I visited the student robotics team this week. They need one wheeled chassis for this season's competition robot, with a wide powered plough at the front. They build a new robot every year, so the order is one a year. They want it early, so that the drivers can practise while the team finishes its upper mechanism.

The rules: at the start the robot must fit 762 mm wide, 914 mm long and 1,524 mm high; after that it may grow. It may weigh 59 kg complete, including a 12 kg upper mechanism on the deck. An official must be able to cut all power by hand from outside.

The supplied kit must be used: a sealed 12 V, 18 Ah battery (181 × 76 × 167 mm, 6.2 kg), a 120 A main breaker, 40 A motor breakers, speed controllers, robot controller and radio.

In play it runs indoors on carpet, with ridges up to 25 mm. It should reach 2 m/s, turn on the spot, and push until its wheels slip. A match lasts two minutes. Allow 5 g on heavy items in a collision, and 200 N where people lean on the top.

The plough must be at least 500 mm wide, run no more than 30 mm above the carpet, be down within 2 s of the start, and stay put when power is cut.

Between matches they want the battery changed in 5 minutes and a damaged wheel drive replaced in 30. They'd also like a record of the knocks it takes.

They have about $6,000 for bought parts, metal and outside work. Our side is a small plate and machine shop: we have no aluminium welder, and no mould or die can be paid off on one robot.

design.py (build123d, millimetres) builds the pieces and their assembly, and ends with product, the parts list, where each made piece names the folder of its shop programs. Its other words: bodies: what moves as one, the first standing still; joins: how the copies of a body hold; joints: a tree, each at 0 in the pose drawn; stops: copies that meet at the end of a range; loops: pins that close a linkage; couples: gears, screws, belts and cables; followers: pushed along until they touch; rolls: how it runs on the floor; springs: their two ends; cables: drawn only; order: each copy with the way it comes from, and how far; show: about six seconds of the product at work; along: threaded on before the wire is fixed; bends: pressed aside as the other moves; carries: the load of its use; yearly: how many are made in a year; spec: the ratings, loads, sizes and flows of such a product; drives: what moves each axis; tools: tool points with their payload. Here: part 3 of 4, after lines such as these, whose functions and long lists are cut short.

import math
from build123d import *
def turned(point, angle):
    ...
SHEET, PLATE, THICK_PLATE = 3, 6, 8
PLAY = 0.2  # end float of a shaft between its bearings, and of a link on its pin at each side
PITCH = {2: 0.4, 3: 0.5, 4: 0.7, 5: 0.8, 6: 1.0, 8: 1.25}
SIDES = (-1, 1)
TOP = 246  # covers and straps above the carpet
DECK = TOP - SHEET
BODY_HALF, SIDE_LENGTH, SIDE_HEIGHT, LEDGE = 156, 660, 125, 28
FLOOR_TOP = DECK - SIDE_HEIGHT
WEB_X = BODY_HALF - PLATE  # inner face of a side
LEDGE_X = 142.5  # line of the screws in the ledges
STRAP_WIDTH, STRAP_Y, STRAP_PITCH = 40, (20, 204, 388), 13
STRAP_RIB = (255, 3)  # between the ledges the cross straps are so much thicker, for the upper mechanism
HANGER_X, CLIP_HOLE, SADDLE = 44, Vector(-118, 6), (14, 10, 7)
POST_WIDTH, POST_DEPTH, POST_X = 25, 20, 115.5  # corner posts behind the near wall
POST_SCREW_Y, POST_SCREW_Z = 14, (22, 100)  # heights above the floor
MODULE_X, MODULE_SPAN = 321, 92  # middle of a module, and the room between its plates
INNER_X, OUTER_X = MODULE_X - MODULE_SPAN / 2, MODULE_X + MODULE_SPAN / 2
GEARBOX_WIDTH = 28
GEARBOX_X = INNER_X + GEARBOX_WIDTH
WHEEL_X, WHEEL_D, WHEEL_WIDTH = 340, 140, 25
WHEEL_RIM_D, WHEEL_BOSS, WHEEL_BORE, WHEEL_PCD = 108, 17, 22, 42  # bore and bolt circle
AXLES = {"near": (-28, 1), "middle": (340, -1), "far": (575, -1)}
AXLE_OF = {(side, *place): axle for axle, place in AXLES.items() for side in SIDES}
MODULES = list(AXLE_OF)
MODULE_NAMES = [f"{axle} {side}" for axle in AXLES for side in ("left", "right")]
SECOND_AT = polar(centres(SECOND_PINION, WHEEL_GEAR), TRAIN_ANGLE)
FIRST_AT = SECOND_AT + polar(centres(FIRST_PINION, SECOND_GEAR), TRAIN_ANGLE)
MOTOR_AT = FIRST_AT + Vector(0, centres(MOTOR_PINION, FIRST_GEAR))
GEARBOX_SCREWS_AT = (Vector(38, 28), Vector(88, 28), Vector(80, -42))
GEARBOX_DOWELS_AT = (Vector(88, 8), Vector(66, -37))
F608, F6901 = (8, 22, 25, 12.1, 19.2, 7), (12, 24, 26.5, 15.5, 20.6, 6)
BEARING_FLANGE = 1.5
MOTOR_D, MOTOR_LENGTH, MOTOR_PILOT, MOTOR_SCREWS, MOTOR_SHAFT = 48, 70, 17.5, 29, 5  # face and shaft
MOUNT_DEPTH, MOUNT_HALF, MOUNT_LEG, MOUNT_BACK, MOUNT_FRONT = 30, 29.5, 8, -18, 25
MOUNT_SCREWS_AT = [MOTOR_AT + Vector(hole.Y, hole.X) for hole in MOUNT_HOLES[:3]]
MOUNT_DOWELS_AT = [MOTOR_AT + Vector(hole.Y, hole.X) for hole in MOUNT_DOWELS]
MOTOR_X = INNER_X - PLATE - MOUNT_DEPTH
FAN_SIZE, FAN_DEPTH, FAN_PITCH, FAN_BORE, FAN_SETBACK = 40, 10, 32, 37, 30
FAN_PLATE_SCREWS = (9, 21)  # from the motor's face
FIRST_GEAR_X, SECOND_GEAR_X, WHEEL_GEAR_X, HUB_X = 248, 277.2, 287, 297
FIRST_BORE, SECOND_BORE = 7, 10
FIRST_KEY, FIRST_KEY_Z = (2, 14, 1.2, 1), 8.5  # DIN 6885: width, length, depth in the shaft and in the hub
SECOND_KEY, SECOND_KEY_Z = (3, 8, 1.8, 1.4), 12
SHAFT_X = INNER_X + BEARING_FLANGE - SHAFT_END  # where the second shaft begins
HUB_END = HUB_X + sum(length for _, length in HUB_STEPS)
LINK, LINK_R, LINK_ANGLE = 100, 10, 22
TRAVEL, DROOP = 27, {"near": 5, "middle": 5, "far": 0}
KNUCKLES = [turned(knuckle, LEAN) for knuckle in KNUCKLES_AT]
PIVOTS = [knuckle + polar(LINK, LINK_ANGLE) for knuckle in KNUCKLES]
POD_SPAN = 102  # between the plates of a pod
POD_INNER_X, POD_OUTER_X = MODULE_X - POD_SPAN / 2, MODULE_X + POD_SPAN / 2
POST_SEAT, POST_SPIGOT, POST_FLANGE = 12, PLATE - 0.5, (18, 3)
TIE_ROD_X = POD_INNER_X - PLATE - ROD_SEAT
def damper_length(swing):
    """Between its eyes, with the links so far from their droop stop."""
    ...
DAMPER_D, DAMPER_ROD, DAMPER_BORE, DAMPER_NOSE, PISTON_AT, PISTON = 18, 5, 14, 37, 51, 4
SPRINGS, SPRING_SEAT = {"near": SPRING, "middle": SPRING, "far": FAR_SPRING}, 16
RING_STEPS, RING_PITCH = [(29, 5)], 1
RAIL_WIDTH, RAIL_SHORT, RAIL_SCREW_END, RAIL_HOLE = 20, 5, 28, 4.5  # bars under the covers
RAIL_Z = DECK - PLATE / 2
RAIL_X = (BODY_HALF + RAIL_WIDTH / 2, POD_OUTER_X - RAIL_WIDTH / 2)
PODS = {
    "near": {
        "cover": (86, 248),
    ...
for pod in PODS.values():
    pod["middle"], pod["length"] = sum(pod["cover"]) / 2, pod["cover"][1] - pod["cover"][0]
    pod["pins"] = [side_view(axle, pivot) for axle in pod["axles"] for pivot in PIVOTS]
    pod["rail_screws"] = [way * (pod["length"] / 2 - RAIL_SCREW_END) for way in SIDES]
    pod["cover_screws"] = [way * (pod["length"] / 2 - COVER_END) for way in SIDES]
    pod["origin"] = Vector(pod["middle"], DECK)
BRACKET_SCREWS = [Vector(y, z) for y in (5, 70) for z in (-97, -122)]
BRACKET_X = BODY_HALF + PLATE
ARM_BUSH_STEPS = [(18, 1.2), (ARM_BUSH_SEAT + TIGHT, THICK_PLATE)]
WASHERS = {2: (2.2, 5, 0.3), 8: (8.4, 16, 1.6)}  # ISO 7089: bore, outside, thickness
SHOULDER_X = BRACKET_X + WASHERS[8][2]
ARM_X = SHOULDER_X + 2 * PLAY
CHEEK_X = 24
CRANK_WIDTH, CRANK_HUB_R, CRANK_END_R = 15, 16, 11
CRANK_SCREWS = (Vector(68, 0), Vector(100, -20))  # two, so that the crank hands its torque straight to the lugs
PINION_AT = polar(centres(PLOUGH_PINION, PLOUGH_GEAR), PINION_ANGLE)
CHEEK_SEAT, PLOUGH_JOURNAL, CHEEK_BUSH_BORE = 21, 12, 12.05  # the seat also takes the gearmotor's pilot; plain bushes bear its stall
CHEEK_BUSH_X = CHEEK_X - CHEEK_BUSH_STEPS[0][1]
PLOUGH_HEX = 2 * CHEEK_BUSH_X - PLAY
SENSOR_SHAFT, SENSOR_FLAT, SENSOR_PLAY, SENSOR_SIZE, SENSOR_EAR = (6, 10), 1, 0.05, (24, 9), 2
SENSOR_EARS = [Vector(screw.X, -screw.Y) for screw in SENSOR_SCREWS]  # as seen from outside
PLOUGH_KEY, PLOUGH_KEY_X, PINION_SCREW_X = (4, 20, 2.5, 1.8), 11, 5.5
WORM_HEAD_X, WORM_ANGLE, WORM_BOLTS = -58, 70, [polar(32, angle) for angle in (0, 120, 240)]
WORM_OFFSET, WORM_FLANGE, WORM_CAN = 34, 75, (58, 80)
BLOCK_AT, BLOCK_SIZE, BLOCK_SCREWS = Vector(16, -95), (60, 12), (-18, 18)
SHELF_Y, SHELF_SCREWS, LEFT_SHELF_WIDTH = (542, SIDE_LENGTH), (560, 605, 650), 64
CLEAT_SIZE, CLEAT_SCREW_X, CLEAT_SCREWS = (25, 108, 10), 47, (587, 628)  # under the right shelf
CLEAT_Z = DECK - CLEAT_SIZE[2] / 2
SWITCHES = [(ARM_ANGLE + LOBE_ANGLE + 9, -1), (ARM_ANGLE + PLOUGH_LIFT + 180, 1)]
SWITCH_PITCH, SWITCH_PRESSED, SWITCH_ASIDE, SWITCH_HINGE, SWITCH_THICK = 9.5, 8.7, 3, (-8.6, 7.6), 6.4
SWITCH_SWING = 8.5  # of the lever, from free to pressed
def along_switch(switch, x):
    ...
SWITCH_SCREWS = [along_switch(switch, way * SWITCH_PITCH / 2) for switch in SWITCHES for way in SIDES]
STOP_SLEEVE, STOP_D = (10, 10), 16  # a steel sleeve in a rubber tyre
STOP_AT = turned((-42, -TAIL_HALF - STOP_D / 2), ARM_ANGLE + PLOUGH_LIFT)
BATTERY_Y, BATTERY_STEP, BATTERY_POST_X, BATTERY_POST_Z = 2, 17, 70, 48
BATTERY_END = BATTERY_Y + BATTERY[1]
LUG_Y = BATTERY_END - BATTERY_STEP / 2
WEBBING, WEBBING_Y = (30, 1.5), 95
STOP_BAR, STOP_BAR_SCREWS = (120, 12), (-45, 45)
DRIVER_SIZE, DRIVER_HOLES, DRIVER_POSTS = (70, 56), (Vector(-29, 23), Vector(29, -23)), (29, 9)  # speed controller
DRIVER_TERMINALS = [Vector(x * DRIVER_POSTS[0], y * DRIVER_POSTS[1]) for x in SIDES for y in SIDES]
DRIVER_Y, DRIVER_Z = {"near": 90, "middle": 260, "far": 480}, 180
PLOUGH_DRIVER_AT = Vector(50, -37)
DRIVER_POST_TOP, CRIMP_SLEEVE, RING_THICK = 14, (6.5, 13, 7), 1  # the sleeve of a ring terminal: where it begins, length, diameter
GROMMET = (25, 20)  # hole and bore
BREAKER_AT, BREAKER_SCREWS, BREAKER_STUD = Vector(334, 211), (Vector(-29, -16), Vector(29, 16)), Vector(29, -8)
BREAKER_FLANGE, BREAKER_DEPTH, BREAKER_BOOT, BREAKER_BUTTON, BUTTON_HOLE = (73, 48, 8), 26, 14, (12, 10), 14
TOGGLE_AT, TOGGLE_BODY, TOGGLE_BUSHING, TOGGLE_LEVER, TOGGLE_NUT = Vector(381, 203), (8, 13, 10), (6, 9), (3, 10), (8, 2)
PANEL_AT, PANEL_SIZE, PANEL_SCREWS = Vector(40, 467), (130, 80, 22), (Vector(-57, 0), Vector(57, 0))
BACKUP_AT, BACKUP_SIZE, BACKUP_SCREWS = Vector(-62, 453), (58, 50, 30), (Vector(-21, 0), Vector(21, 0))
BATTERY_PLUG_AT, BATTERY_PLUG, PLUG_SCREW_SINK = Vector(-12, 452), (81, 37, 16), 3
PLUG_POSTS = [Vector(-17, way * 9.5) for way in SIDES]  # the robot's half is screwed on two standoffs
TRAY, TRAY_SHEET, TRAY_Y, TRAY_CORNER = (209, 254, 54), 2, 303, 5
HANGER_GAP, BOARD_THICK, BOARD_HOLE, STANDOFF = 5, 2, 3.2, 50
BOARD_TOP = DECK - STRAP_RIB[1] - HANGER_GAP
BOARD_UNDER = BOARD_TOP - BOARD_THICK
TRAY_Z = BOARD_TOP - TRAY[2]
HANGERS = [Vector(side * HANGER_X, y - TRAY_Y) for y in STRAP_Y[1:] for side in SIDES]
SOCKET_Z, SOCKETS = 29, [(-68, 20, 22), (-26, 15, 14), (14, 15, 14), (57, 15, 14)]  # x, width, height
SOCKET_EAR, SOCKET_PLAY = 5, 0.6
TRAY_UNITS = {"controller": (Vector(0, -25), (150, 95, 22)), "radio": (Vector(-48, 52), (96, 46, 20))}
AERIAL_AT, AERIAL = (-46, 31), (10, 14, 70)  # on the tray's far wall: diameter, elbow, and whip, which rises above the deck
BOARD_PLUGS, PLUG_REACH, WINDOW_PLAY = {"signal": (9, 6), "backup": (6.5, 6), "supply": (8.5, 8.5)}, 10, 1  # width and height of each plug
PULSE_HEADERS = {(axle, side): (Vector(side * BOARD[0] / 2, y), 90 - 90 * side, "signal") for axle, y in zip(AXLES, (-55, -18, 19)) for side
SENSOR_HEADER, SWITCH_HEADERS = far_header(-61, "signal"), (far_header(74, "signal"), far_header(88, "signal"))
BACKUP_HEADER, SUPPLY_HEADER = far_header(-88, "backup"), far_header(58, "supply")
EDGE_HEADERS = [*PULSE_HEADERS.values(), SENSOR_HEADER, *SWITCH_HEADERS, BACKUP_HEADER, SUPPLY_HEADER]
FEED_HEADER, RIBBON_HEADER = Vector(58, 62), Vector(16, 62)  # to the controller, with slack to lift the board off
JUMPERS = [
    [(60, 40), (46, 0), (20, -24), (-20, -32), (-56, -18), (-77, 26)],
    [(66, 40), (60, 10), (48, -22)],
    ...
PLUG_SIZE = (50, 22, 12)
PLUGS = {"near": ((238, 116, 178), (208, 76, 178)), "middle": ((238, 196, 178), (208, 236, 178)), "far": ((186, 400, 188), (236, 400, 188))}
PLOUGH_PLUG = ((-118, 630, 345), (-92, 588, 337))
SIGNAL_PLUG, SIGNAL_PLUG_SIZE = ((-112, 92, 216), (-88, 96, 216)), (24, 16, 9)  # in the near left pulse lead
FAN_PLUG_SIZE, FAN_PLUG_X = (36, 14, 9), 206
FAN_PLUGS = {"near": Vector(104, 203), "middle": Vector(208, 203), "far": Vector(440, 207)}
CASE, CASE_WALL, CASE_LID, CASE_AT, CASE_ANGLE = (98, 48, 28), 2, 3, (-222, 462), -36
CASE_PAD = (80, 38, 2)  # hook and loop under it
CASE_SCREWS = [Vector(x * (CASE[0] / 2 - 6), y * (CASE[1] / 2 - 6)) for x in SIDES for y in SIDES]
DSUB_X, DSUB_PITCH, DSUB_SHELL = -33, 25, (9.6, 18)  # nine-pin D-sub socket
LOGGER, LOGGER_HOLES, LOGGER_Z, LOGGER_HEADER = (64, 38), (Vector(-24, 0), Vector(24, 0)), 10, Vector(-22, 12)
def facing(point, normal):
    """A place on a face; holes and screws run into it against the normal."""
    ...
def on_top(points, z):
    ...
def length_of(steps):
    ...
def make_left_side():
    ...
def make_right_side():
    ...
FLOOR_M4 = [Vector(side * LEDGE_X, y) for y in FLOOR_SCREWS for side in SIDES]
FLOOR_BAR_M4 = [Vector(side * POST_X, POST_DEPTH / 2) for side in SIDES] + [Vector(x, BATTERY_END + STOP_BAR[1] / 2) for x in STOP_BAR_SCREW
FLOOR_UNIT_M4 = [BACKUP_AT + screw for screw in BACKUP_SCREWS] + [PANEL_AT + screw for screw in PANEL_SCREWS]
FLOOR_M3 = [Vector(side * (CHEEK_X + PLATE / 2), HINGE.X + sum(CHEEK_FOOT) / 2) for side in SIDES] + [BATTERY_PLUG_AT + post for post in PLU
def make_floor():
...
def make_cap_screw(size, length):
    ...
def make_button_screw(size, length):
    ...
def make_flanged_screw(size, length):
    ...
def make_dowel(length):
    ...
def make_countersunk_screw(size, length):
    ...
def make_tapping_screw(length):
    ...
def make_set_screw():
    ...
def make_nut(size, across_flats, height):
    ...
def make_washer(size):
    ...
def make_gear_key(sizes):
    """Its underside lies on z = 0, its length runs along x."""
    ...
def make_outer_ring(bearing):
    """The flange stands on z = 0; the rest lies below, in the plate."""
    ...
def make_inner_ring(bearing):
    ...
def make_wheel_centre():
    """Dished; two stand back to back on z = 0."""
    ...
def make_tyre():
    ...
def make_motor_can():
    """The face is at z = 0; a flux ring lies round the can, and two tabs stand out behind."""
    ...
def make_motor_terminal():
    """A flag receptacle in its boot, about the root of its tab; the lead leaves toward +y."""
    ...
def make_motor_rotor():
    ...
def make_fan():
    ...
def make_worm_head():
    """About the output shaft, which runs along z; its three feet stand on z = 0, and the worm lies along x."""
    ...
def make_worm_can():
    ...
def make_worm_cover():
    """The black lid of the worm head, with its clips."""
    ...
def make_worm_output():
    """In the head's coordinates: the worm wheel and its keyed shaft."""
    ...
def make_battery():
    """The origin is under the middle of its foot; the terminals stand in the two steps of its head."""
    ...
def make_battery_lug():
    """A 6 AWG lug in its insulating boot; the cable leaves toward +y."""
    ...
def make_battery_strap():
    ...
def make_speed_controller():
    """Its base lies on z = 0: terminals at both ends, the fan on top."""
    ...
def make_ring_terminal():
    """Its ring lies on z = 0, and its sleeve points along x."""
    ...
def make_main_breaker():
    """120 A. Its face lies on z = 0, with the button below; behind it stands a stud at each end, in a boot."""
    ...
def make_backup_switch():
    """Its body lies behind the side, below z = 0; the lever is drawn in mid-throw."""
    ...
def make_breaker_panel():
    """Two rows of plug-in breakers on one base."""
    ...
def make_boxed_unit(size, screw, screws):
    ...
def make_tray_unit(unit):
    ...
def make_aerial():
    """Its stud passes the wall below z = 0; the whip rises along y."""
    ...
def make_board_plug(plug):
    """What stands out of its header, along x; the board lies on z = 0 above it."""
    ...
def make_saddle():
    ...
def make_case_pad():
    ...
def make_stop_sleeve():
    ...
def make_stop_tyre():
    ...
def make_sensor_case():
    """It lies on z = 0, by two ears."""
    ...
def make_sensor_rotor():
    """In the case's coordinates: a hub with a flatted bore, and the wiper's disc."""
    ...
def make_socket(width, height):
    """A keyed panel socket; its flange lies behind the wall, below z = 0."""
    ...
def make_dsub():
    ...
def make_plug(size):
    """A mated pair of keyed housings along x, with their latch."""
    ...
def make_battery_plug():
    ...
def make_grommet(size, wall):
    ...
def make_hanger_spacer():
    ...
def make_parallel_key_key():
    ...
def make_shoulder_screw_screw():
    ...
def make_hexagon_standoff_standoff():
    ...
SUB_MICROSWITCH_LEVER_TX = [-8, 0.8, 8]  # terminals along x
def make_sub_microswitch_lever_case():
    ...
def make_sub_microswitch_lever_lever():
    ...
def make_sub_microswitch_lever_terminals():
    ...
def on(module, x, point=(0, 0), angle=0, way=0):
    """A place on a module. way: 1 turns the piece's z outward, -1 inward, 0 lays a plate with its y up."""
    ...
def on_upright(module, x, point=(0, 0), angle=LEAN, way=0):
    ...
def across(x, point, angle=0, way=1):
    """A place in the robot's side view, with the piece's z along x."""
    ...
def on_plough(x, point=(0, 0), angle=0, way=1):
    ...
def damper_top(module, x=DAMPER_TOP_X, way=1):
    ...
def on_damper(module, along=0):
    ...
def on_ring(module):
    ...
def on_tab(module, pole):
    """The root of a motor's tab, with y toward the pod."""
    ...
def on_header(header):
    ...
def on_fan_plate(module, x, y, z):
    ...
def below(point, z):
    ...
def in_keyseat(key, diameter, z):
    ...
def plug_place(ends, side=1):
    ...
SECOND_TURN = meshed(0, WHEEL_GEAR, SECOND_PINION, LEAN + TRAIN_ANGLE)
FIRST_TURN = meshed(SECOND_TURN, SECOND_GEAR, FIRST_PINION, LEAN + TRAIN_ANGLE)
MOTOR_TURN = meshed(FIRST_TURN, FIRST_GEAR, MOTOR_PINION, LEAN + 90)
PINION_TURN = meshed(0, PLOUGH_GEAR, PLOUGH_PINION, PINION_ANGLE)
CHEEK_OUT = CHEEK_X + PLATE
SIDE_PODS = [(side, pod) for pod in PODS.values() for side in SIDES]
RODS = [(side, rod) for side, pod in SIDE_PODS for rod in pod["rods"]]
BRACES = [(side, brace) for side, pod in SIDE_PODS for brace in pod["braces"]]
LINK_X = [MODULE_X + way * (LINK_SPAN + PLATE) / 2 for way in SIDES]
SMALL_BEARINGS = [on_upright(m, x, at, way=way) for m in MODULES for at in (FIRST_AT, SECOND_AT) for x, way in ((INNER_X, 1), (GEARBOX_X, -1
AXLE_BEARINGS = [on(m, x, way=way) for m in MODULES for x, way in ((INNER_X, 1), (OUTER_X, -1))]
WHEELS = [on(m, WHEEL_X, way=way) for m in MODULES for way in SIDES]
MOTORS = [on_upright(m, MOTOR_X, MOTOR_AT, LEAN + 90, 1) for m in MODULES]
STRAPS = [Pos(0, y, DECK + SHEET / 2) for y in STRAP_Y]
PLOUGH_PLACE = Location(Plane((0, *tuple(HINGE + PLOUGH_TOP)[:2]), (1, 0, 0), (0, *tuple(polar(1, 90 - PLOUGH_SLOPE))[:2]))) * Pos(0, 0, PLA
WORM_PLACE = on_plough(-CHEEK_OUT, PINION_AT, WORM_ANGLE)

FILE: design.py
OUTPUT_PLACE = on_plough(-CHEEK_OUT, PINION_AT, PINION_TURN)
SWITCH_PLACES = [on_plough(BRACKET_X + SWITCH_THICK * (way < 0), along_switch((direction, way), 0), direction + 90 * way, way) for direction, way in SWITCHES]
SENSOR_PLACE = on_plough(-CHEEK_OUT, way=-1)
LEVER_HINGES = [place * Pos(*SWITCH_HINGE, SWITCH_THICK / 2) for place in SWITCH_PLACES]
LEVER_PLACES = [SWITCH_PLACES[0] * Pos(*SWITCH_HINGE) * Rot(0, 0, -SWITCH_SWING) * Pos(-Vector(SWITCH_HINGE)), SWITCH_PLACES[1]]
DRIVERS = [across(side * WEB_X, Vector(y, DRIVER_Z), 90 + 90 * side, -side) for y in DRIVER_Y.values() for side in SIDES] + [on_plough(-BODY_HALF, PLOUGH_DRIVER_AT)]
TRAY_PLACE = Pos(0, TRAY_Y, TRAY_Z)
AERIAL_PLACE = TRAY_PLACE * Location(Plane((AERIAL_AT[0], TRAY[1] / 2, AERIAL_AT[1]), (-1, 0, 0), (0, 1, 0)))
BREAKER_PLACE = across(WEB_X, BREAKER_AT, way=-1)
TOGGLE_PLACE = across(WEB_X, TOGGLE_AT)
BATTERY_PLUG_PLACE = Pos(BATTERY_PLUG_AT.X, BATTERY_PLUG_AT.Y, FLOOR_TOP + STANDOFF + BATTERY_PLUG[2] / 2)
RING_TERMINALS = [DRIVERS[-1] * Location((post.X, post.Y, DRIVER_POST_TOP), (0, 0, 45 if post.X > 0 else 180)) for post in DRIVER_TERMINALS]
FAN_PLUG_PLACES = [Location((side * FAN_PLUG_X, plug.X, plug.Y), (0, 0, 90 - 90 * side)) for plug in FAN_PLUGS.values() for side in SIDES]
SOCKET_PLACES = [TRAY_PLACE * Location(Plane((x, TRAY_SHEET - TRAY[1] / 2, SOCKET_Z), (1, 0, 0), (0, -1, 0))) for x, _, _ in SOCKETS]
CASE_PLACE = Location((*CASE_AT, TOP + CASE_PAD[2]), (0, 0, CASE_ANGLE))
LUGS = [Pos(side * BATTERY_POST_X, LUG_Y, FLOOR_TOP + BATTERY_POST_Z) for side in SIDES]
PLUG_PLACES = [plug_place(ends, side) for ends in PLUGS.values() for side in SIDES] + [plug_place(PLOUGH_PLUG)]
UNDER = FLOOR_TOP - SHEET


def copies(piece, places):
    return [piece.moved(place) for place in places]


if __name__ == "__main__":
    near, far = PODS["near"], PODS["far"]
    assembly = Compound(children=[
        Pos(0, 0, UNDER + SHEET / 2) * make_floor(),  # Floor-1
        Pos(-BODY_HALF, 0, FLOOR_TOP) * make_left_side(),  # Left side-1
        Pos(BODY_HALF, 0, FLOOR_TOP) * make_right_side(),  # Right side-1
        *copies(make_corner_post(), [Pos(side * POST_X, 0, FLOOR_TOP) for side in SIDES]),  # Corner post
        Location((0, -SHEET / 2, FLOOR_TOP), (90, 0, 0)) * make_near_wall(),  # Near wall-1
        Pos(0, BATTERY_END + STOP_BAR[1] / 2, FLOOR_TOP) * make_battery_stop(),  # Battery stop-1
        STRAPS[0] * make_end_strap(),  # End strap-1
        *copies(make_cross_strap(), [STRAPS[1], STRAPS[2]]),  # Cross strap
        *copies(make_button_screw(4, 10), [below(p, UNDER) for p in FLOOR_M4 + FLOOR_BAR_M4 + FLOOR_UNIT_M4]),  # Floor screw
        *copies(make_countersunk_screw(3, 10), [facing((side * POST_X, -SHEET, FLOOR_TOP + z), (0, -1, 0)) for side in SIDES for z in POST_SCREW_Z]),  # Wall screw
        *copies(make_countersunk_screw(3, 10), [Pos(p.X, y + p.Y, TOP) for y in STRAP_Y for p in STRAP_SCREWS + (STRAP_POST_SCREWS if y == STRAP_Y[0] else [])]),  # Strap screw
        *copies(make_saddle(), [Pos(CLIP_HOLE.X, y + CLIP_HOLE.Y, DECK - STRAP_RIB[1]) for y in STRAP_Y[1:]]),  # Cable saddle
        *copies(make_button_screw(3, 10), [Pos(CLIP_HOLE.X, y + CLIP_HOLE.Y, TOP) for y in STRAP_Y[1:]]),  # Clip screw

        *copies(make_near_rail(), [Pos(side * x, near["middle"], RAIL_Z) * Rot(0, 0, 90 - 90 * side) for side in SIDES for x in RAIL_X]),  # Near rail
        *copies(make_far_rail(), [Pos(side * x, far["middle"], RAIL_Z) * Rot(0, 0, 90 - 90 * side) for side in SIDES for x in RAIL_X]),  # Far rail
        *copies(make_cap_screw(3, 25), [across(side * (x + way * RAIL_WIDTH / 2), Vector(pod["middle"] + y, RAIL_Z), way=side * way) for side, pod in SIDE_PODS for x, way in zip(RAIL_X, (1, -1)) for y in pod["rail_screws"]]),  # Rail screw
        *copies(make_pod_post(), [across(side * (BODY_HALF - POST_SPIGOT), rod, way=side) for side, rod in RODS]),  # Pod post
        *copies(make_brace_post(), [across(side * (BODY_HALF - POST_SPIGOT), brace, way=side) for side, brace in BRACES]),  # Brace post
        *copies(make_flanged_screw(8, 16), [across(side * WEB_X, rod, way=-side) for side, rod in RODS + BRACES]),  # Post screw
        *copies(make_tie_rod(), [across(side * TIE_ROD_X, rod, way=side) for side, rod in RODS]),  # Tie rod
        *copies(make_flanged_screw(5, 10), [across(side * (POD_OUTER_X + PLATE), rod, way=side) for side, rod in RODS]),  # Tie rod screw
        *copies(make_flanged_screw(5, 10), [across(side * POD_INNER_X, brace, way=side) for side, brace in BRACES]),  # Brace screw
        *copies(make_near_pod_inner_plate(), [across(side * (POD_INNER_X - PLATE / 2), near["origin"]) for side in SIDES]),  # Near pod inner plate
        *copies(make_far_pod_inner_plate(), [across(side * (POD_INNER_X - PLATE / 2), far["origin"]) for side in SIDES]),  # Far pod inner plate
        *copies(make_near_pod_outer_plate(), [across(side * (POD_OUTER_X + PLATE / 2), near["origin"]) for side in SIDES]),  # Near pod outer plate
        *copies(make_far_pod_outer_plate(), [across(side * (POD_OUTER_X + PLATE / 2), far["origin"]) for side in SIDES]),  # Far pod outer plate
        *copies(make_near_cover(), [Pos(side * COVER_X, near["middle"], DECK + SHEET / 2) for side in SIDES]),  # Near cover
        *copies(make_far_cover(), [Pos(side * COVER_X, far["middle"], DECK + SHEET / 2) for side in SIDES]),  # Far cover
        *copies(make_button_screw(4, 10), [Pos(side * x, pod["middle"] + y, TOP) for side, pod in SIDE_PODS for x in COVER_SCREW_X for y in pod["cover_screws"]]),  # Cover screw

        *copies(make_pivot_pin(), [on(m, POD_INNER_X - PLATE, p, way=1) for m in MODULES for p in PIVOTS]),  # Pivot pin
        *copies(make_flanged_screw(5, 10), [on(m, MODULE_X + way * (POD_SPAN / 2 + PLATE), p, way=way) for m in MODULES for way in SIDES for p in PIVOTS]),  # Pivot screw
        *copies(make_pivot_tube(), [on(m, POD_INNER_X + PLAY, p, way=1) for m in MODULES for p in PIVOTS]),  # Pivot tube
        *copies(make_link(), [on(m, x, p, LINK_ANGLE) for m in MODULES for p in KNUCKLES for x in LINK_X]),  # Link
        *copies(make_eye_sleeve(), [on(m, MODULE_X + way * (MODULE_SPAN / 2 - PLAY), KNUCKLES[0], way=-way) for m in MODULES for way in SIDES]),  # Eye sleeve
        *copies(make_knuckle_tube(), [on(m, INNER_X + PLAY, KNUCKLES[1], way=1) for m in MODULES]),  # Knuckle tube
        *copies(make_knuckle_pin(), [on(m, INNER_X - PLATE, p, way=1) for m in MODULES for p in KNUCKLES]),  # Knuckle pin
        *copies(make_flanged_screw(5, 10), [on(m, MODULE_X + way * (MODULE_SPAN / 2 + PLATE), p, way=way) for m in MODULES for way in SIDES for p in KNUCKLES]),  # Knuckle screw
        *copies(make_damper_rod(), [on_damper(m) for m in MODULES]),  # Damper rod
        *copies(make_damper_body(), [on_damper(m, damper_length(DROOP[AXLE_OF[m]]) - damper_length(0)) for m in MODULES]),  # Damper body
        *copies(make_damper_buffer(), [on_damper(m, SPRING_SEAT) for m in MODULES]),  # Damper buffer
        *copies(make_damper_ball(), [place for m in MODULES for place in (on(m, MODULE_X, KNUCKLES[0], way=1), damper_top(m))]),  # Damper ball
        *copies(make_spring(), [on_damper(m, SPRING_SEAT) for m in MODULES if AXLE_OF[m] != "far"]),  # Spring
        *copies(make_far_spring(), [on_damper(m, SPRING_SEAT) for m in MODULES if AXLE_OF[m] == "far"]),  # Far spring
        *copies(make_preload_ring(), [on_ring(m) for m in MODULES]),  # Preload ring
        *copies(make_long_spacer(), [damper_top(m, POD_INNER_X) for m in MODULES]),  # Long spacer
        *copies(make_short_spacer(), [damper_top(m, POD_OUTER_X, -1) for m in MODULES]),  # Short spacer

        *copies(make_inner_plate(), [on_upright(m, INNER_X - PLATE / 2) for m in MODULES]),  # Inner plate
        *copies(make_outer_plate(), [on_upright(m, OUTER_X + PLATE / 2) for m in MODULES]),  # Outer plate
        *copies(make_gearbox_plate(), [on_upright(m, GEARBOX_X + PLATE / 2) for m in MODULES]),  # Gearbox plate
        *copies(make_gear_cover(), [on_upright(m, INNER_X + GEARBOX_WIDTH / 2) for m in MODULES]),  # Gear cover
        *copies(make_gearbox_spacer(), [on_upright(m, INNER_X, GEARBOX_SCREWS_AT[2], way=1) for m in MODULES]),  # Gearbox spacer
        *copies(make_cap_screw(4, 40), [on_upright(m, GEARBOX_X + PLATE, p, way=1) for m in MODULES for p in GEARBOX_SCREWS_AT]),  # Gearbox screw
        *copies(make_dowel(GEARBOX_WIDTH + 2 * PLATE), [on_upright(m, INNER_X - PLATE, p, way=1) for m in MODULES for p in GEARBOX_DOWELS_AT]),  # Gearbox dowel
        *copies(make_outer_ring(F608), SMALL_BEARINGS),  # Shaft bearing outer ring
        *copies(make_inner_ring(F608), SMALL_BEARINGS),  # Shaft bearing inner ring
        *copies(make_outer_ring(F6901), AXLE_BEARINGS),  # Axle bearing outer ring
        *copies(make_inner_ring(F6901), AXLE_BEARINGS),  # Axle bearing inner ring
        *copies(make_motor_mount(), MOTORS),  # Motor mount
        *copies(make_cap_screw(4, 35), [on_upright(m, MOTOR_X, p, way=-1) for m in MODULES for p in MOUNT_SCREWS_AT]),  # Mount screw
        *copies(make_dowel(2 * PLATE), [on_upright(m, INNER_X, p, way=-1) for m in MODULES for p in MOUNT_DOWELS_AT]),  # Mount dowel
        *copies(make_motor_can(), MOTORS),  # Motor can
        *copies(make_motor_rotor(), MOTORS),  # Motor rotor
        *copies(make_motor_terminal(), [on_tab(m, pole) for m in MODULES for pole in SIDES]),  # Motor terminal
        *copies(make_button_screw(4, 10), [motor * Pos(0, way * MOTOR_SCREWS / 2, PLATE) for motor in MOTORS for way in SIDES]),  # Motor screw
        *copies(make_fan_plate(), [on_fan_plate(m, 0, 0, SHEET / 2) for m in MODULES]),  # Fan plate
        *copies(make_button_screw(3, 10), [on_fan_plate(m, FAN_SETBACK + x, 0, SHEET) for m in MODULES for x in FAN_PLATE_SCREWS]),  # Fan plate screw
        *copies(make_fan(), [on_fan_plate(m, 0, 0, SHEET) for m in MODULES]),  # Fan
        *copies(make_button_screw(3, 14), [on_fan_plate(m, p.X, p.Y, SHEET + FAN_DEPTH) for m in MODULES for p in FAN_HOLES[1:3]]),  # Fan screw
        *copies(make_motor_pinion(), [on_upright(m, FIRST_GEAR_X - 1, MOTOR_AT, MOTOR_TURN, 1) for m in MODULES]),  # Motor pinion
        *copies(make_first_gear(), [on_upright(m, FIRST_GEAR_X, FIRST_AT, FIRST_TURN, 1) for m in MODULES]),  # First gear
        *copies(make_gear_key(FIRST_KEY), [on_upright(m, FIRST_GEAR_X, FIRST_AT, FIRST_TURN, 1) * in_keyseat(FIRST_KEY, FIRST_BORE, FIRST_KEY_Z) for m in MODULES]),  # First key
        *copies(make_first_shaft(), [on_upright(m, FIRST_GEAR_X, FIRST_AT, FIRST_TURN, 1) for m in MODULES]),  # First shaft
        *copies(make_second_gear(), [on_upright(m, SECOND_GEAR_X, SECOND_AT, SECOND_TURN, 1) for m in MODULES]),  # Second gear
        *copies(make_second_shaft(), [on_upright(m, SHAFT_X, SECOND_AT, SECOND_TURN, 1) for m in MODULES]),  # Second shaft
        *copies(make_gear_key(SECOND_KEY), [on_upright(m, SHAFT_X, SECOND_AT, SECOND_TURN, 1) * in_keyseat(SECOND_KEY, SECOND_BORE, SECOND_KEY_Z) for m in MODULES]),  # Gear key
        *copies(make_axle(), [on(m, INNER_X + BEARING_FLANGE, way=1) for m in MODULES]),  # Axle
        *copies(make_wheel_gear(), [on(m, INNER_X + BEARING_FLANGE, way=1) for m in MODULES]),  # Wheel gear
        *copies(make_hub(), [on(m, HUB_X, way=1) for m in MODULES]),  # Hub
        *copies(make_axle_sleeve(), [on(m, HUB_END, way=1) for m in MODULES]),  # Axle sleeve
        *copies(make_wheel_centre(), WHEELS),  # Wheel centre
        *copies(make_tyre(), WHEELS),  # Tyre
        *copies(make_cap_screw(5, 40), [on(m, WHEEL_X + WHEEL_BOSS, p, way=1) for m in MODULES for p in WHEEL_SCREWS]),  # Wheel screw

        *copies(make_cheek(), [on_plough(side * (CHEEK_X + PLATE / 2)) for side in SIDES]),  # Cheek
        *copies(make_cheek_bush(), [on_plough(side * CHEEK_BUSH_X, p, way=side) for side, p in ((-1, (0, 0)), (1, (0, 0)), (1, PINION_AT))]),  # Cheek bush

        *copies(make_button_screw(3, 10), [below(p, UNDER) for p in FLOOR_M3]),  # Foot screw
        on_plough(0, BLOCK_AT) * make_cheek_block(),  # Cheek block-1
        *copies(make_button_screw(5, 16), [on_plough(side * CHEEK_OUT, BLOCK_AT + Vector(y, 0), way=side) for side in SIDES for y in BLOCK_SCREWS]),  # Block screw
        Pos(CHEEK_OUT, SHELF_SCREWS[1], CLEAT_Z) * make_cleat(),  # Cleat-1
        *copies(make_cap_screw(4, 30), [across(CHEEK_OUT + CLEAT_SIZE[0], Vector(y, CLEAT_Z)) for y in CLEAT_SCREWS]),  # Cleat screw
        Pos(-BODY_HALF, SHELF_Y[0], DECK + SHEET / 2) * make_left_shelf(),  # Left shelf-1
        Location((BODY_HALF, SHELF_Y[0], DECK + SHEET / 2), (0, 180, 0)) * make_right_shelf(),  # Right shelf-1
        *copies(make_button_screw(3, 10), [Pos(x, y, TOP) for x in (-LEDGE_X, CLEAT_SCREW_X, LEDGE_X) for y in SHELF_SCREWS]),  # Shelf screw
        WORM_PLACE * make_worm_head(),  # Gearmotor head-1
        WORM_PLACE * make_worm_can(),  # Gearmotor can-1
        WORM_PLACE * make_worm_cover(),  # Gearmotor lid-1
        OUTPUT_PLACE * make_worm_output(),  # Gearmotor output-1
        *copies(make_button_screw(6, 16), [on_plough(-CHEEK_X, PINION_AT + bolt) for bolt in WORM_BOLTS]),  # Gearmotor screw
        OUTPUT_PLACE * in_keyseat(PLOUGH_KEY, PLOUGH_JOURNAL, PLOUGH_KEY_X + CHEEK_OUT) * make_parallel_key_key(),  # Pinion key-1
        OUTPUT_PLACE * Pos(0, 0, CHEEK_OUT) * make_plough_pinion(),  # Plough pinion-1
        OUTPUT_PLACE * facing((-PLOUGH_JOURNAL / 2 - 6, 0, PINION_SCREW_X + CHEEK_OUT), (-1, 0, 0)) * make_set_screw(),  # Pinion screw-1
        on_plough(-PLOUGH_HEX / 2) * make_plough_shaft(),  # Plough shaft-1
        SENSOR_PLACE * make_sensor_case(),  # Angle sensor-1
        SENSOR_PLACE * make_sensor_rotor(),  # Sensor rotor-1
        *copies(make_button_screw(3, 8), [SENSOR_PLACE * Pos(ear.X, ear.Y, SENSOR_EAR) for ear in SENSOR_EARS]),  # Sensor screw
        on_plough(CRANK_WIDTH / 2) * make_plough_gear(),  # Plough gear-1
        on_plough(0) * make_crank(),  # Crank-1
        on_plough(-LUG_MIDDLE) * make_plain_lug(),  # Plain lug-1
        on_plough(LUG_MIDDLE) * make_tapped_lug(),  # Tapped lug-1
        *copies(make_cap_screw(6, 30), [on_plough(-LUG_MIDDLE - THICK_PLATE / 2, p, way=-1) for p in CRANK_SCREWS]),  # Crank screw
        PLOUGH_PLACE * make_plough(),  # Plough-1
        *copies(make_countersunk_screw(4, 16), [PLOUGH_PLACE * Pos(p.X, p.Y, PLATE / 2) for p in PLOUGH_SCREWS]),  # Plough screw
        *copies(make_plough_arm(), [on_plough(side * ARM_MIDDLE) for side in SIDES]),  # Plough arm
        *copies(make_arm_bush(), [on_plough(side * (ARM_X + length_of(ARM_BUSH_STEPS)), way=-side) for side in SIDES]),  # Arm bush
        *copies(make_shoulder_screw_screw(), [on_plough(side * SHOULDER_X, way=side) for side in SIDES]),  # Shoulder screw
        *copies(make_washer(8), [on_plough(side * BRACKET_X, way=side) for side in SIDES]),  # Shoulder washer
        *copies(make_nut(8, 13, 4), [on_plough(side * BODY_HALF, way=-side) for side in SIDES]),  # Shoulder nut
        *copies(make_plough_bracket(), [on_plough(side * (BODY_HALF + PLATE / 2)) for side in SIDES]),  # Plough bracket
        *copies(make_button_screw(5, 12), [on_plough(side * WEB_X, p, way=-side) for side in SIDES for p in BRACKET_SCREWS]),  # Bracket screw
        *copies(make_stop_sleeve(), [on_plough(side * BRACKET_X, STOP_AT, way=side) for side in SIDES]),  # Stop sleeve
        *copies(make_stop_tyre(), [on_plough(side * (BRACKET_X + 0.5), STOP_AT, way=side) for side in SIDES]),  # Stop tyre
        *copies(make_cap_screw(6, 16), [on_plough(side * (BRACKET_X + STOP_SLEEVE[1]), STOP_AT, way=side) for side in SIDES]),  # Stop screw
        *copies(make_sub_microswitch_lever_case(), SWITCH_PLACES),  # Limit switch
        *copies(make_sub_microswitch_lever_terminals(), SWITCH_PLACES),  # Switch terminals
        *copies(make_sub_microswitch_lever_lever(), LEVER_PLACES),  # Switch lever
        *copies(make_cap_screw(2, 16), [on_plough(BRACKET_X + SWITCH_THICK, p) for p in SWITCH_SCREWS]),  # Switch screw
        *copies(make_washer(2), [on_plough(BODY_HALF, p, way=-1) for p in SWITCH_SCREWS]),  # Switch washer
        *copies(make_nut(2, 4, 1.6), [on_plough(BODY_HALF - WASHERS[2][2], p, way=-1) for p in SWITCH_SCREWS]),  # Switch nut

        Pos(0, BATTERY_Y, FLOOR_TOP) * make_battery(),  # Battery-1
        Pos(0, WEBBING_Y, FLOOR_TOP) * make_battery_strap(),  # Battery strap-1
        LUGS[0] * make_battery_lug(),  # Minus lug-1
        LUGS[1] * make_battery_lug(),  # Plus lug-1
        *copies(make_cap_screw(5, 12), [lug * Pos(0, 0, 3) for lug in LUGS]),  # Lug screw
        BATTERY_PLUG_PLACE * make_battery_plug(),  # Battery plug-1
        *copies(make_cap_screw(3, 20), [BATTERY_PLUG_PLACE * place for place in on_top(PLUG_POSTS, BATTERY_PLUG[2] / 2 - PLUG_SCREW_SINK)]),  # Plug screw
        BREAKER_PLACE * make_main_breaker(),  # Main breaker-1
        *copies(make_button_screw(4, 12), [BREAKER_PLACE * below(p, -PLATE) for p in BREAKER_SCREWS]),  # Breaker screw
        TOGGLE_PLACE * make_backup_switch(),  # Backup switch-1
        TOGGLE_PLACE * Pos(0, 0, PLATE) * make_nut(6, *TOGGLE_NUT),  # Backup switch nut-1
        Pos(PANEL_AT.X, PANEL_AT.Y, FLOOR_TOP) * make_breaker_panel(),  # Breaker panel-1
        *copies(make_speed_controller(), DRIVERS),  # Speed controller
        *copies(make_button_screw(4, 12), [driver * Pos(p.X, p.Y, PLATE) for driver in DRIVERS for p in DRIVER_HOLES]),  # Driver screw
        *copies(make_ring_terminal(), RING_TERMINALS),  # Ring terminal
        *copies(make_button_screw(3, 6), [terminal * Pos(0, 0, RING_THICK) for terminal in RING_TERMINALS]),  # Terminal screw
        *copies(make_grommet(GROMMET, PLATE), [across(side * BODY_HALF, pod["grommet"], way=side) for side, pod in SIDE_PODS]),  # Side grommet
        *copies(make_plug(PLUG_SIZE), PLUG_PLACES),  # Motor plug
        plug_place(SIGNAL_PLUG) * make_plug(SIGNAL_PLUG_SIZE),  # Signal plug-1
        *copies(make_plug(FAN_PLUG_SIZE), FAN_PLUG_PLACES),  # Fan plug
        TRAY_PLACE * make_tray(),  # Tray-1
        AERIAL_PLACE * make_aerial(),  # Aerial-1
        AERIAL_PLACE * below(Vector(), -TRAY_SHEET) * make_nut(6, 10, 3),  # Aerial nut-1
        *copies(make_button_screw(3, 8), [TRAY_PLACE * below(p, 0) for p in TRAY_SCREWS]),  # Tray screw
        TRAY_PLACE * Pos(TRAY_UNITS["controller"][0]) * Pos(0, 0, TRAY_SHEET) * make_tray_unit("controller"),  # Robot controller-1
        TRAY_PLACE * Pos(TRAY_UNITS["radio"][0]) * Pos(0, 0, TRAY_SHEET) * make_tray_unit("radio"),  # Radio-1
        Pos(BACKUP_AT.X, BACKUP_AT.Y, FLOOR_TOP) * make_boxed_unit(BACKUP_SIZE, 4, BACKUP_SCREWS),  # Backup battery-1
        SOCKET_PLACES[0] * make_socket(*SOCKETS[0][1:]),  # Tether socket-1
        *copies(make_socket(*SOCKETS[1][1:]), SOCKET_PLACES[1:]),  # Sensor socket
        *copies(make_button_screw(3, 6), [TRAY_PLACE * facing((x, -TRAY[1] / 2, SOCKET_Z), (0, -1, 0)) for x in SOCKET_SCREWS]),  # Socket screw
        *copies(make_hexagon_standoff_standoff(), [TRAY_PLACE * Pos(p.X, p.Y, TRAY_SHEET) for p in HANGERS] + on_top(FLOOR_M3[2:], FLOOR_TOP)),  # Standoff
        Location((0, TRAY_Y, BOARD_TOP), (0, 180, 0)) * make_patch_board(),  # Patch board-1
        *copies(make_board_plug("signal"), [on_header(header) for header in EDGE_HEADERS if header[2] == "signal"]),  # Lead plug
        on_header(BACKUP_HEADER) * make_board_plug("backup"),  # Backup plug-1
        on_header(SUPPLY_HEADER) * make_board_plug("supply"),  # Supply plug-1
        *copies(make_hanger_spacer(), [Pos(p.X, TRAY_Y + p.Y, BOARD_TOP) for p in HANGERS]),  # Hanger spacer
        *copies(make_countersunk_screw(3, 20), [Pos(p.X, TRAY_Y + p.Y, TOP) for p in HANGERS]),  # Hanger screw
        CASE_PLACE * Pos(0, 0, -CASE_PAD[2]) * make_case_pad(),  # Case pad-1
        CASE_PLACE * make_case(),  # Case-1
        CASE_PLACE * Pos(0, 0, CASE[2] - CASE_LID / 2) * make_case_lid(),  # Case lid-1
        *copies(make_tapping_screw(9.5), [CASE_PLACE * Pos(p.X, p.Y, CASE[2]) for p in CASE_SCREWS]),  # Lid screw
        CASE_PLACE * Pos(0, 0, LOGGER_Z) * make_logger_board(),  # Logger board-1
        *copies(make_tapping_screw(9.5), [CASE_PLACE * Pos(p.X, p.Y, LOGGER_Z + BOARD_THICK) for p in LOGGER_HOLES]),  # Logger screw
        CASE_PLACE * Pos(DSUB_X, 0, CASE[2] - CASE_LID) * make_dsub(),  # Logger socket-1
        *copies(make_button_screw(3, 6), [CASE_PLACE * Pos(DSUB_X, way * DSUB_PITCH / 2, CASE[2]) for way in SIDES]),  # Logger socket screw
    ])


# ======== Harness ========
def cable(diameter, finish, corners, body="frame", moving=0):
    """Straight runs between corners, with bends of 3.4 diameters; the last `moving` corners ride on body."""
    corners = [Vector(corner) for corner in corners]
    ways = [(b - a).normalized() for a, b in zip(corners, corners[1:])]
    points = [(0, corners[0], ways[0])]
    for k, (before, after) in enumerate(zip(ways, ways[1:]), 1):
        half, radius = math.radians(before.get_angle(after)) / 2, 3.4 * diameter
        if half > 0.02:
            points += [(k, corners[k] - before * radius * math.tan(half), before)]
            points += [(k, corners[k] + (after - before).normalized() * radius * (1 / math.cos(half) - 1), (before + after).normalized())] * (half > 0.5)
            points += [(k, corners[k] + after * radius * math.tan(half), after)]
    points.append((len(ways), corners[-1], ways[-1]))
    return {"d": diameter, "finish": finish, "through": [[body if k > len(ways) - moving else "frame", list(point), list(way)] for k, point, way in points]}


def at(place, *point):
    return (place * Pos(*point)).position


RED, BLACK, BLUE, WHITE, YELLOW = "#b0203a plastic", "black plastic", "#3f46b4 plastic", "white plastic", "#d9dc4a plastic"
POLES = ((1, RED), (-1, BLACK))
POWER, MAIN, SIGNAL = 4.6, 8, 2.4  # over the insulation: 10 AWG, 6 AWG and a flat 24 AWG lead
CRIMP = 2  # how far a lead goes into its plug
POST_X_IN = WEB_X - DRIVER_POST_TOP  # tops of the drivers' terminals
PANEL_FACE = PANEL_AT.Y - PANEL_SIZE[1] / 2
# The panel's ways on each side, as (terminal from its middle, where the run to it begins); the left spare one feeds the plough
PANEL_WAYS = {"near": (14, 345), "middle": (28, 362), "spare": (42, 382), "far": (56, 396)}


def to_panel(way, side, pole, corners):
    """Along the floor through corners on the right side, and straight into one way of the panel."""
    (x, y), z = PANEL_WAYS[way], FLOOR_TOP + 13 + 3.5 * pole
    return [(side * x, y, z) for x, y in corners] + [(PANEL_AT.X + side * x, end, z) for end in (y, PANEL_FACE)]


def from_plug(header, reach, aside=0):
    """Straight out of a plug at the board's edge."""
    return [at(on_header(header), PLUG_REACH + x, aside, -window(header[2])[1] / 2) for x in (-CRIMP, reach)]


def module_cables(k):
    module, axle = MODULES[k], list(AXLES)[k // 2]
    side, _, toward = module
    upright, plug, driver_y = f"{MODULE_NAMES[k]} upright", PLUG_PLACES[k], DRIVER_Y[axle]
    grommet = PODS["far" if axle == "far" else "near"]["grommet"]
    mirrored = lambda points: [(side * x, y, z) for x, y, z in points]
    feed_y, out_y = driver_y - toward * DRIVER_POSTS[0], driver_y + toward * DRIVER_POSTS[0]
    half, through_y, cables = PLUG_SIZE[0] / 2, grommet.X - 3 * toward, []
    for pole, colour in POLES:
        z, hole_z, lane = DRIVER_Z + pole * DRIVER_POSTS[1], grommet.Y + 3 * pole, 113 - 4 * pole
        round_about = {"near": [(lane, BATTERY_END + 20)], "middle": [], "far": [(131, 450), (131, PANEL_WAYS["far"][1])]}[axle]
        cables.append(cable(POWER, colour, mirrored([(POST_X_IN, feed_y, z), (lane, feed_y, z)]) + to_panel(axle, side, pole, [(lane, feed_y), *round_about])))
        leaving = mirrored([(POST_X_IN, out_y, z), (117, out_y, z), (117, through_y, hole_z)])
        cavity = 4.5 * pole * side * toward
        if axle == "far":
            cables.append(cable(POWER, colour, leaving + mirrored([(164, through_y, hole_z)]) + [at(plug, -half - 7, cavity, 0), at(plug, -half, cavity, 0)]))
            loop = [at(plug, half + 18, cavity, 0), (side * 252, 462, 194 + 2.5 * pole), (side * 180, 468, 192 + 2.5 * pole)]
        else:
            cables.append(cable(POWER, colour, leaving + mirrored([(175, through_y, hole_z), (250, through_y, 180)]) + [at(plug, -half - 10, cavity, 0), at(plug, -half, cavity, 0)]))
            loop = [at(plug, half + 12, cavity, 0)]
        cables.append(cable(POWER, colour if axle == "far" else BLUE, [at(plug, half, cavity, 0), *loop, *[at(on_tab(module, pole), 0, y, -3.5) for y in (46, 12)]], upright, 2))

    fan_in, fan_out = ([at(FAN_PLUG_PLACES[k], way * (FAN_PLUG_SIZE[0] / 2 + x), 0, 0) for x in (-CRIMP, 12)] for way in SIDES)
    to_fan = [on_upright(module, MOTOR_X - FAN_SETBACK + 10, MOTOR_AT + Vector(MOUNT_HALF + 8, up)).position for up in (-45, -FAN_SIZE / 2)]
    cables.append(cable(SIGNAL, BLACK, [*fan_out, fan_out[-1] - Vector(0, 36 * toward), *to_fan], upright, 2))
    from_driver = [(POST_X_IN + 3, feed_y, DRIVER_Z + z) for z in (16, 36)]
    from_box = from_plug(PULSE_HEADERS[axle, side], 10)
    to_driver = mirrored([(POST_X_IN - 4, driver_y, 224), (POST_X_IN - 4, driver_y, DRIVER_Z + 24)])
    if k == 0:  # the near left fan's two cores lie over the ledge, and the pulse lead has a plug
        start, end = (at(plug_place(SIGNAL_PLUG), way * (SIGNAL_PLUG_SIZE[0] / 2 - CRIMP), 0, 0) for way in SIDES)
        over_ledge = lambda apart: mirrored([from_driver[0], (116, feed_y + apart, 220), (122, 69 + apart, TOP + 3), (164, 70 + apart, TOP + 3), (176 - apart, 74, 212)]) + [point + Vector(0, apart) for point in fan_in[::-1]]
        cables += [cable(1.2, colour, over_ledge(1.5 * pole)) for pole, colour in ((1, RED), (-1, BLUE))]
        return cables + [cable(SIGNAL, WHITE, from_box + [(-125, 190, 222), (-125, start.Y - 2, start.Z), start]), cable(1.6, BLUE, [end, end + Vector(10, 1.5), (-82, 76, 214), (-116, 74, 224), *to_driver])]
    through_side = [(POST_X_IN - 4, out_y, DRIVER_Z + 36), (POST_X_IN - 4, through_y, grommet.Y + 7), (174, through_y, grommet.Y + 7)]
    along_box = [] if axle == "middle" else [from_box[-1] + Vector(0, -130 * toward)]
    return cables + [cable(SIGNAL, BLACK, mirrored(from_driver + through_side) + fan_in[::-1]), cable(SIGNAL, WHITE, from_box + along_box + to_driver)]


def plough_cables():
    driver, plug, half, cables = DRIVERS[-1], PLUG_PLACES[-1], PLUG_SIZE[0] / 2, []
    from_ring = lambda k, reach: [at(RING_TERMINALS[k], sum(CRIMP_SLEEVE[:2]) + x, 0, CRIMP_SLEEVE[2] / 2) for x in (-CRIMP, reach)]
    for pole, colour in POLES:
        lane, y = 114 + 3 * pole, PANEL_WAYS["spare"][1]
        cables.append(cable(POWER, colour, [*from_ring(pole > 0, 18), (-119 + 3 * pole, 505, 244), (-lane, 440, 218), (-lane, y, 204), *to_panel("spare", -1, pole, [(lane, y)])]))
        cables.append(cable(POWER, colour, [*from_ring(2 + (pole > 0), 14), at(plug, -half - 26, 4.5 * pole, 0), at(plug, -half, 4.5 * pole, 0)]))
        flange = (WORM_OFFSET + 3 * pole, WORM_HEAD_X + CHEEK_OUT - 27.5)
        cables.append(cable(POWER, BLACK, [at(plug, half, -4.5 * pole, 0), at(plug, half + 16, -4.5 * pole, 0), at(WORM_PLACE, 0, flange[0] + 6, flange[1] - 6), at(WORM_PLACE, -40, *flange), at(WORM_PLACE, 9 - WORM_FLANGE, *flange)]))
    cables.append(cable(SIGNAL, WHITE, from_plug(PULSE_HEADERS["plough", -1], 14) + [(-104, 500, 236), (-110, 536, 254), at(driver, 0, -34, 18), at(driver, 0, -24, 18)]))
    cables.append(cable(SIGNAL, BLACK, from_plug(SENSOR_HEADER, 18) + [(-36, 500, 245), *[at(SENSOR_PLACE, -SENSOR_SIZE[0] / 2 - x, 0, SENSOR_SIZE[1] / 2) for x in (18, 0)]]))
    for k, (switch, header) in enumerate(zip(SWITCH_PLACES, SWITCH_HEADERS)):
        for j, terminal in enumerate(SUB_MICROSWITCH_LEVER_TX[::2]):  # common and normally closed
            apart = 1.5 * (2 * k + j)
            y, z = 530 - apart, TOP + 3
            over_ledge = [(116 + apart, 490, 232), (116 + apart, y - 12, z), (140, y, z), (168 + apart, y + 6, z), *[(170, 580, 226 + apart)] * (k == 0)]
            cables.append(cable(1.4, BLUE, from_plug(header, 12, 2.5 - 5 * j) + over_ledge + [at(switch, terminal, y, SWITCH_THICK / 2) for y in (-26, -9.3)]))
    return cables


def supply_cables():
    z, low, plug = FLOOR_TOP + BATTERY_POST_Z + 7, FLOOR_TOP + 32, BATTERY_PLUG_PLACE.position.Z
    pole_y = lambda pole: BATTERY_PLUG_AT.Y + 8 * pole
    left, right = (BATTERY_PLUG_AT.X + way * BATTERY_PLUG[0] / 2 for way in SIDES)
    feed, out = (at(BREAKER_PLACE, stud.X, stud.Y + BREAKER_BOOT / 2, BREAKER_DEPTH - 6) for stud in (-BREAKER_STUD, BREAKER_STUD))
    to_terminal = lambda pole, y: [(PANEL_AT.X + 4.5 * pole, y, low - 4), *[(PANEL_AT.X + 4.5 * pole, PANEL_FACE - end, FLOOR_TOP + 14) for end in (12, 0)]]
    return [
        cable(MAIN, RED, [(BATTERY_POST_X, BATTERY_END - 1, z), (BATTERY_POST_X, 300, z), (BATTERY_POST_X, pole_y(1), plug), (right, pole_y(1), plug)]),
        cable(MAIN, BLACK, [(-BATTERY_POST_X, BATTERY_END - 1, z), (-BATTERY_POST_X, 200, z), (58, 300, z), (58, pole_y(-1), plug), (right, pole_y(-1), plug)]),
        cable(MAIN, RED, [(left, pole_y(1), plug), (-101, pole_y(1), plug), (-101, feed.Y, low), (feed.X, feed.Y, low), feed]),
        cable(MAIN, RED, [out, (out.X, out.Y, low), *to_terminal(1, out.Y)]),
        cable(MAIN, BLACK, [(left, pole_y(-1), plug), (-92, pole_y(-1), plug), (-92, 335, low), *to_terminal(-1, 335)]),
        *[cable(3, colour, from_plug(SUPPLY_HEADER, 16, 2 * pole) + [(96, PANEL_AT.Y + 2 * pole, height) for height in (190, FLOOR_TOP + PANEL_SIZE[2])]) for pole, colour in POLES],
        cable(SIGNAL, BLACK, from_plug(BACKUP_HEADER, 14) + [(-84, 472, height) for height in (200, FLOOR_TOP + BACKUP_SIZE[2])]),
        # The backup battery's plus core runs out to the switch and back
        cable(SIGNAL, BLACK, [(-74, 472, FLOOR_TOP + BACKUP_SIZE[2]), (-74, 472, 196), (109.5, 440, 196), (109.5, TOGGLE_AT.X, TOGGLE_AT.Y), at(TOGGLE_PLACE, 0, 0, -TOGGLE_BODY[2])]),
    ]


def logger_wire(offset, colour):
    x, z = LOGGER_HEADER.X + offset, CASE[2] - CASE_LID - 5
    return cable(1, colour, [at(CASE_PLACE, *point) for point in ((DSUB_X + DSUB_SHELL[0] / 2, -offset, z), (x, -offset, z), (x, LOGGER_HEADER.Y, z + 2), (x, LOGGER_HEADER.Y, LOGGER_Z + BOARD_THICK))])


def box_cables():
    floor = TRAY_Z + TRAY_SHEET
    (middle, controller), (radio, radio_size) = TRAY_UNITS.values()
    middle_y, radio_y, top = TRAY_Y + middle.Y, TRAY_Y + radio.Y, floor + controller[2]
    near_y, far_y, socket_y = middle_y - controller[1] / 2, middle_y + controller[1] / 2, TRAY_Y - TRAY[1] / 2 + TRAY_SHEET + 10
    looped = lambda header, x: [(header.X + x, y, z) for y, z in ((TRAY_Y + header.Y, BOARD_UNDER), (TRAY_Y + header.Y, floor + 30), (412, floor + 30), (412, floor + 7), (far_y, floor + 7))]
    return [
        *[cable(3, colour, looped(FEED_HEADER, 4 * k - 6)) for k, colour in enumerate((RED, BLACK, BLUE, BLACK))],
        cable(SIGNAL, "grey plastic", looped(RIBBON_HEADER, 0)),
        cable(3, "grey plastic", [(radio.X, radio_y, floor + radio_size[2]), (radio.X, radio_y, top + 13), (radio.X, middle_y + 30, top + 13), (radio.X, middle_y + 30, top)]),
        cable(3, BLACK, [at(AERIAL_PLACE, 0, 0, -8), at(AERIAL_PLACE, 0, 0, -20), *[(-70, radio_y + radio_size[1] / 2 + y, floor + 12) for y in (16, 0)]]),
        *[cable(SIGNAL, WHITE, [(x, socket_y, TRAY_Z + SOCKET_Z), (x, socket_y + 10, TRAY_Z + SOCKET_Z), (x, near_y - 10, floor + 8), (x, near_y, floor + 8)]) for x, _, _ in SOCKETS],
        *[cable(2, YELLOW, [(x, TRAY_Y + y, BOARD_TOP + (0.2 if k in (0, len(wire) - 1) else 2.2)) for k, (x, y) in enumerate(wire)]) for wire in JUMPERS],
        *[logger_wire(2 * k - 2, colour) for k, colour in enumerate((BLACK, WHITE, BLUE))],
    ]


# ======== Product ========
def each(name, k=0, count=1):
    """The copies of a piece that belong to module, pod or side k."""
    return [f"{name}-{k * count + j + 1}" for j in range(count)]


def numbered(name, first, last):
    return [f"{name}-{n}" for n in range(first, last + 1)]


def put(names, way=None, travel=60):
    return {"put": names, "from": list(way), "travel": travel} if way else {"put": names}


def fit(name, steps, way, travel):
    """Builds a group aside, and brings it in."""
    return [{"group": name, "steps": steps}, put([f"@{name}"], way, travel)]


ALUMINIUM, STEEL, ALLOY, BRASS = "aluminium 6061-T6", "steel C45", "alloy steel 42CrMo4", "brass C360"
MADE = {
    (ALUMINIUM, "aluminium"): ["Floor", "Left side", "Right side", "Corner post", "Near wall", "Battery stop", "End strap", "Cross strap", "Near rail", "Far rail", "Near pod inner plate", "Far pod inner plate",
                               "Near pod outer plate", "Far pod outer plate", "Near cover", "Far cover", "Link", "Inner plate", "Outer plate", "Gearbox plate", "Gear cover", "Gearbox spacer", "Motor mount", "Fan plate",
                               "Hub", "Axle sleeve", "Cheek", "Cheek block", "Cleat", "Left shelf", "Right shelf", "Crank", "Plain lug", "Tapped lug", "Plough", "Plough arm", "Plough bracket"],
    (ALUMINIUM, "black anodised"): ["Preload ring"],
    ("aluminium 5052-H32", "aluminium"): ["Tray"],
    (ALLOY, "steel"): ["Tie rod", "Pivot pin", "Knuckle pin"],
    (ALLOY, "blackened steel"): ["Axle", "Motor pinion", "First gear", "First shaft", "Second gear", "Second shaft", "Plough shaft", "Plough pinion"],
    (ALLOY, "brass"): ["Pod post", "Brace post", "Wheel gear", "Plough gear"],  # plated: brass itself would yield under a knock or a stall
    (BRASS, "brass"): ["Long spacer", "Short spacer", "Pivot tube", "Knuckle tube", "Eye sleeve", "Arm bush", "Cheek bush"],
    ("spring steel", "steel"): ["Spring", "Far spring"],
    ("PETG", "black plastic"): ["Case", "Case lid"],
    ("FR4", "#3c8a4c plastic"): ["Patch board", "Logger board"],
}
STANDARD = {  # every screw that goes into metal is set with medium thread locker, but for the near wall's and the terminals'
    "ISO7380 M3x6": ["Socket screw", "Logger socket screw", "Terminal screw"], "ISO7380 M3x8": ["Tray screw", "Sensor screw"], "ISO7380 M3x10": ["Fan plate screw", "Foot screw", "Shelf screw", "Clip screw"], "ISO7380 M3x14": ["Fan screw"],
    "ISO7380 M4x10": ["Floor screw", "Cover screw", "Motor screw"], "ISO7380 M4x12": ["Driver screw", "Breaker screw"], "ISO7380 M5x12": ["Bracket screw"],
    "ISO7380 M5x16": ["Block screw"], "ISO7380 M6x16": ["Gearmotor screw"],
    "ISO10642 M3x10": ["Wall screw", "Strap screw"], "ISO10642 M3x20": ["Hanger screw"], "ISO10642 M4x16": ["Plough screw"],
    "ISO4762 M2x16": ["Switch screw"], "ISO4762 M3x20": ["Plug screw"], "ISO4762 M3x25": ["Rail screw"], "ISO4762 M4x30": ["Cleat screw"], "ISO4762 M4x35": ["Mount screw"], "ISO4762 M4x40": ["Gearbox screw"],
    "ISO4762 M5x12": ["Lug screw"], "ISO4762 M5x40": ["Wheel screw"], "ISO4762 M6x16": ["Stop screw"], "ISO4762 M6x30": ["Crank screw"],
    "ISO4026 M4x6": ["Pinion screw"], "TAPPING 2.9x9.5": ["Lid screw", "Logger screw"], "ISO2338 4x12": ["Mount dowel"], "ISO2338 4x40": ["Gearbox dowel"],
    "ISO4032 M2": ["Switch nut"], "ISO4035 M6": ["Aerial nut"], "ISO4035 M8": ["Shoulder nut"], "ISO7089 M2": ["Switch washer"], "ISO7089 M8": ["Shoulder washer"],
}


def unit(name, material, finish, grams, threads=(), **more):
    return {"bought": name, "material": material, "finish": finish, "grams": grams, **({"threads": list(threads)} if threads else {}), **more}


def thread(size, point, start, end, male=False, pitch=None):
    x, y = Vector(point).X, Vector(point).Y
    return {"male": male, "d": size, "pitch": pitch or PITCH[size], "from": [x, y, start], "to": [x, y, end]}


def tray_unit(key, name, finish, grams):
    return unit(name, "ABS", finish, grams, [thread(3, screw - TRAY_UNITS[key][0], 0, 8) for screw in unit_screws(key)])


def socket_unit(name, width, grams):
    return unit(name, "PA6", "#dcdcd0 plastic", grams, [thread(3, (way * (width / 2 + SOCKET_EAR), 0), 0, -5) for way in SIDES])


def flanged_screw(size, length, grams):
    return unit(f"flanged button head screw ISO 7380-2 M{size} x {length}, stainless A2", "stainless steel 304", "stainless steel", grams, [thread(size, (0, 0), 0, -length, True)])


MOTOR = "drill motor 48 x 70, brushed, 12 V, 19700 rpm, 0.87 N m at stall, 40 A"
GEARMOTOR = "van door worm gear motor 12 V, 75 rpm, 35 N m at stall, 30 A"
DAMPER, WHEEL, SWITCH = "oil damper 18 x 99 with threaded body, ball eyes and rubber bump stop, stroke 13", "solid wheel 140 x 25, bore 22, grey rubber tread", "subminiature microswitch with lever, 20 x 10, 5 A, solder"
SMALL_BEARING, AXLE_BEARING = "flanged ball bearing F608ZZ 8 x 22 x 7", "flanged ball bearing F6901ZZ 12 x 24 x 6"
SENSOR, BUMPER = "hollow-shaft potentiometer 10 k, 340 degrees, for a 6 mm D shaft", "rubber stop roller 16 x 9, bonded on a steel sleeve 6.1 x 10 x 10"
UNITS = {
    "Motor can": unit(MOTOR, "steel", "zinc steel", 310, [thread(4, (0, way * MOTOR_SCREWS / 2), 0, -6) for way in SIDES]),
    "Motor rotor": unit(MOTOR, "steel", "steel", 170),
    "Gearmotor head": unit(GEARMOTOR, "aluminium A380", "aluminium", 380, [thread(6, turned(bolt, -WORM_ANGLE), 0, -13) for bolt in WORM_BOLTS]),
    "Gearmotor can": unit(GEARMOTOR, "steel", "black paint", 760),
    "Gearmotor lid": unit(GEARMOTOR, "PA6", "black plastic", 40),
    "Gearmotor output": unit(GEARMOTOR, "steel", "steel", 130),
    "Damper rod": unit(DAMPER, "steel", "blackened steel", 22),
    "Damper body": unit(DAMPER, ALUMINIUM, "#3a3430 paint", 28, [thread(DAMPER_D, (0, 0), DAMPER_NOSE + 1, damper_length(0) - 11, True, RING_PITCH)]),
    "Damper ball": unit(DAMPER, "steel", "blackened steel", 4.5),
    "Damper buffer": unit(DAMPER, "rubber", "black rubber", 2),
    "Wheel centre": unit(WHEEL, "PA6-GF30", "black plastic", 105),
    "Tyre": unit(WHEEL, "rubber", "#8c948c rubber", 160),
    "Shaft bearing outer ring": unit(SMALL_BEARING, "bearing steel 100Cr6", "steel", 9.5),
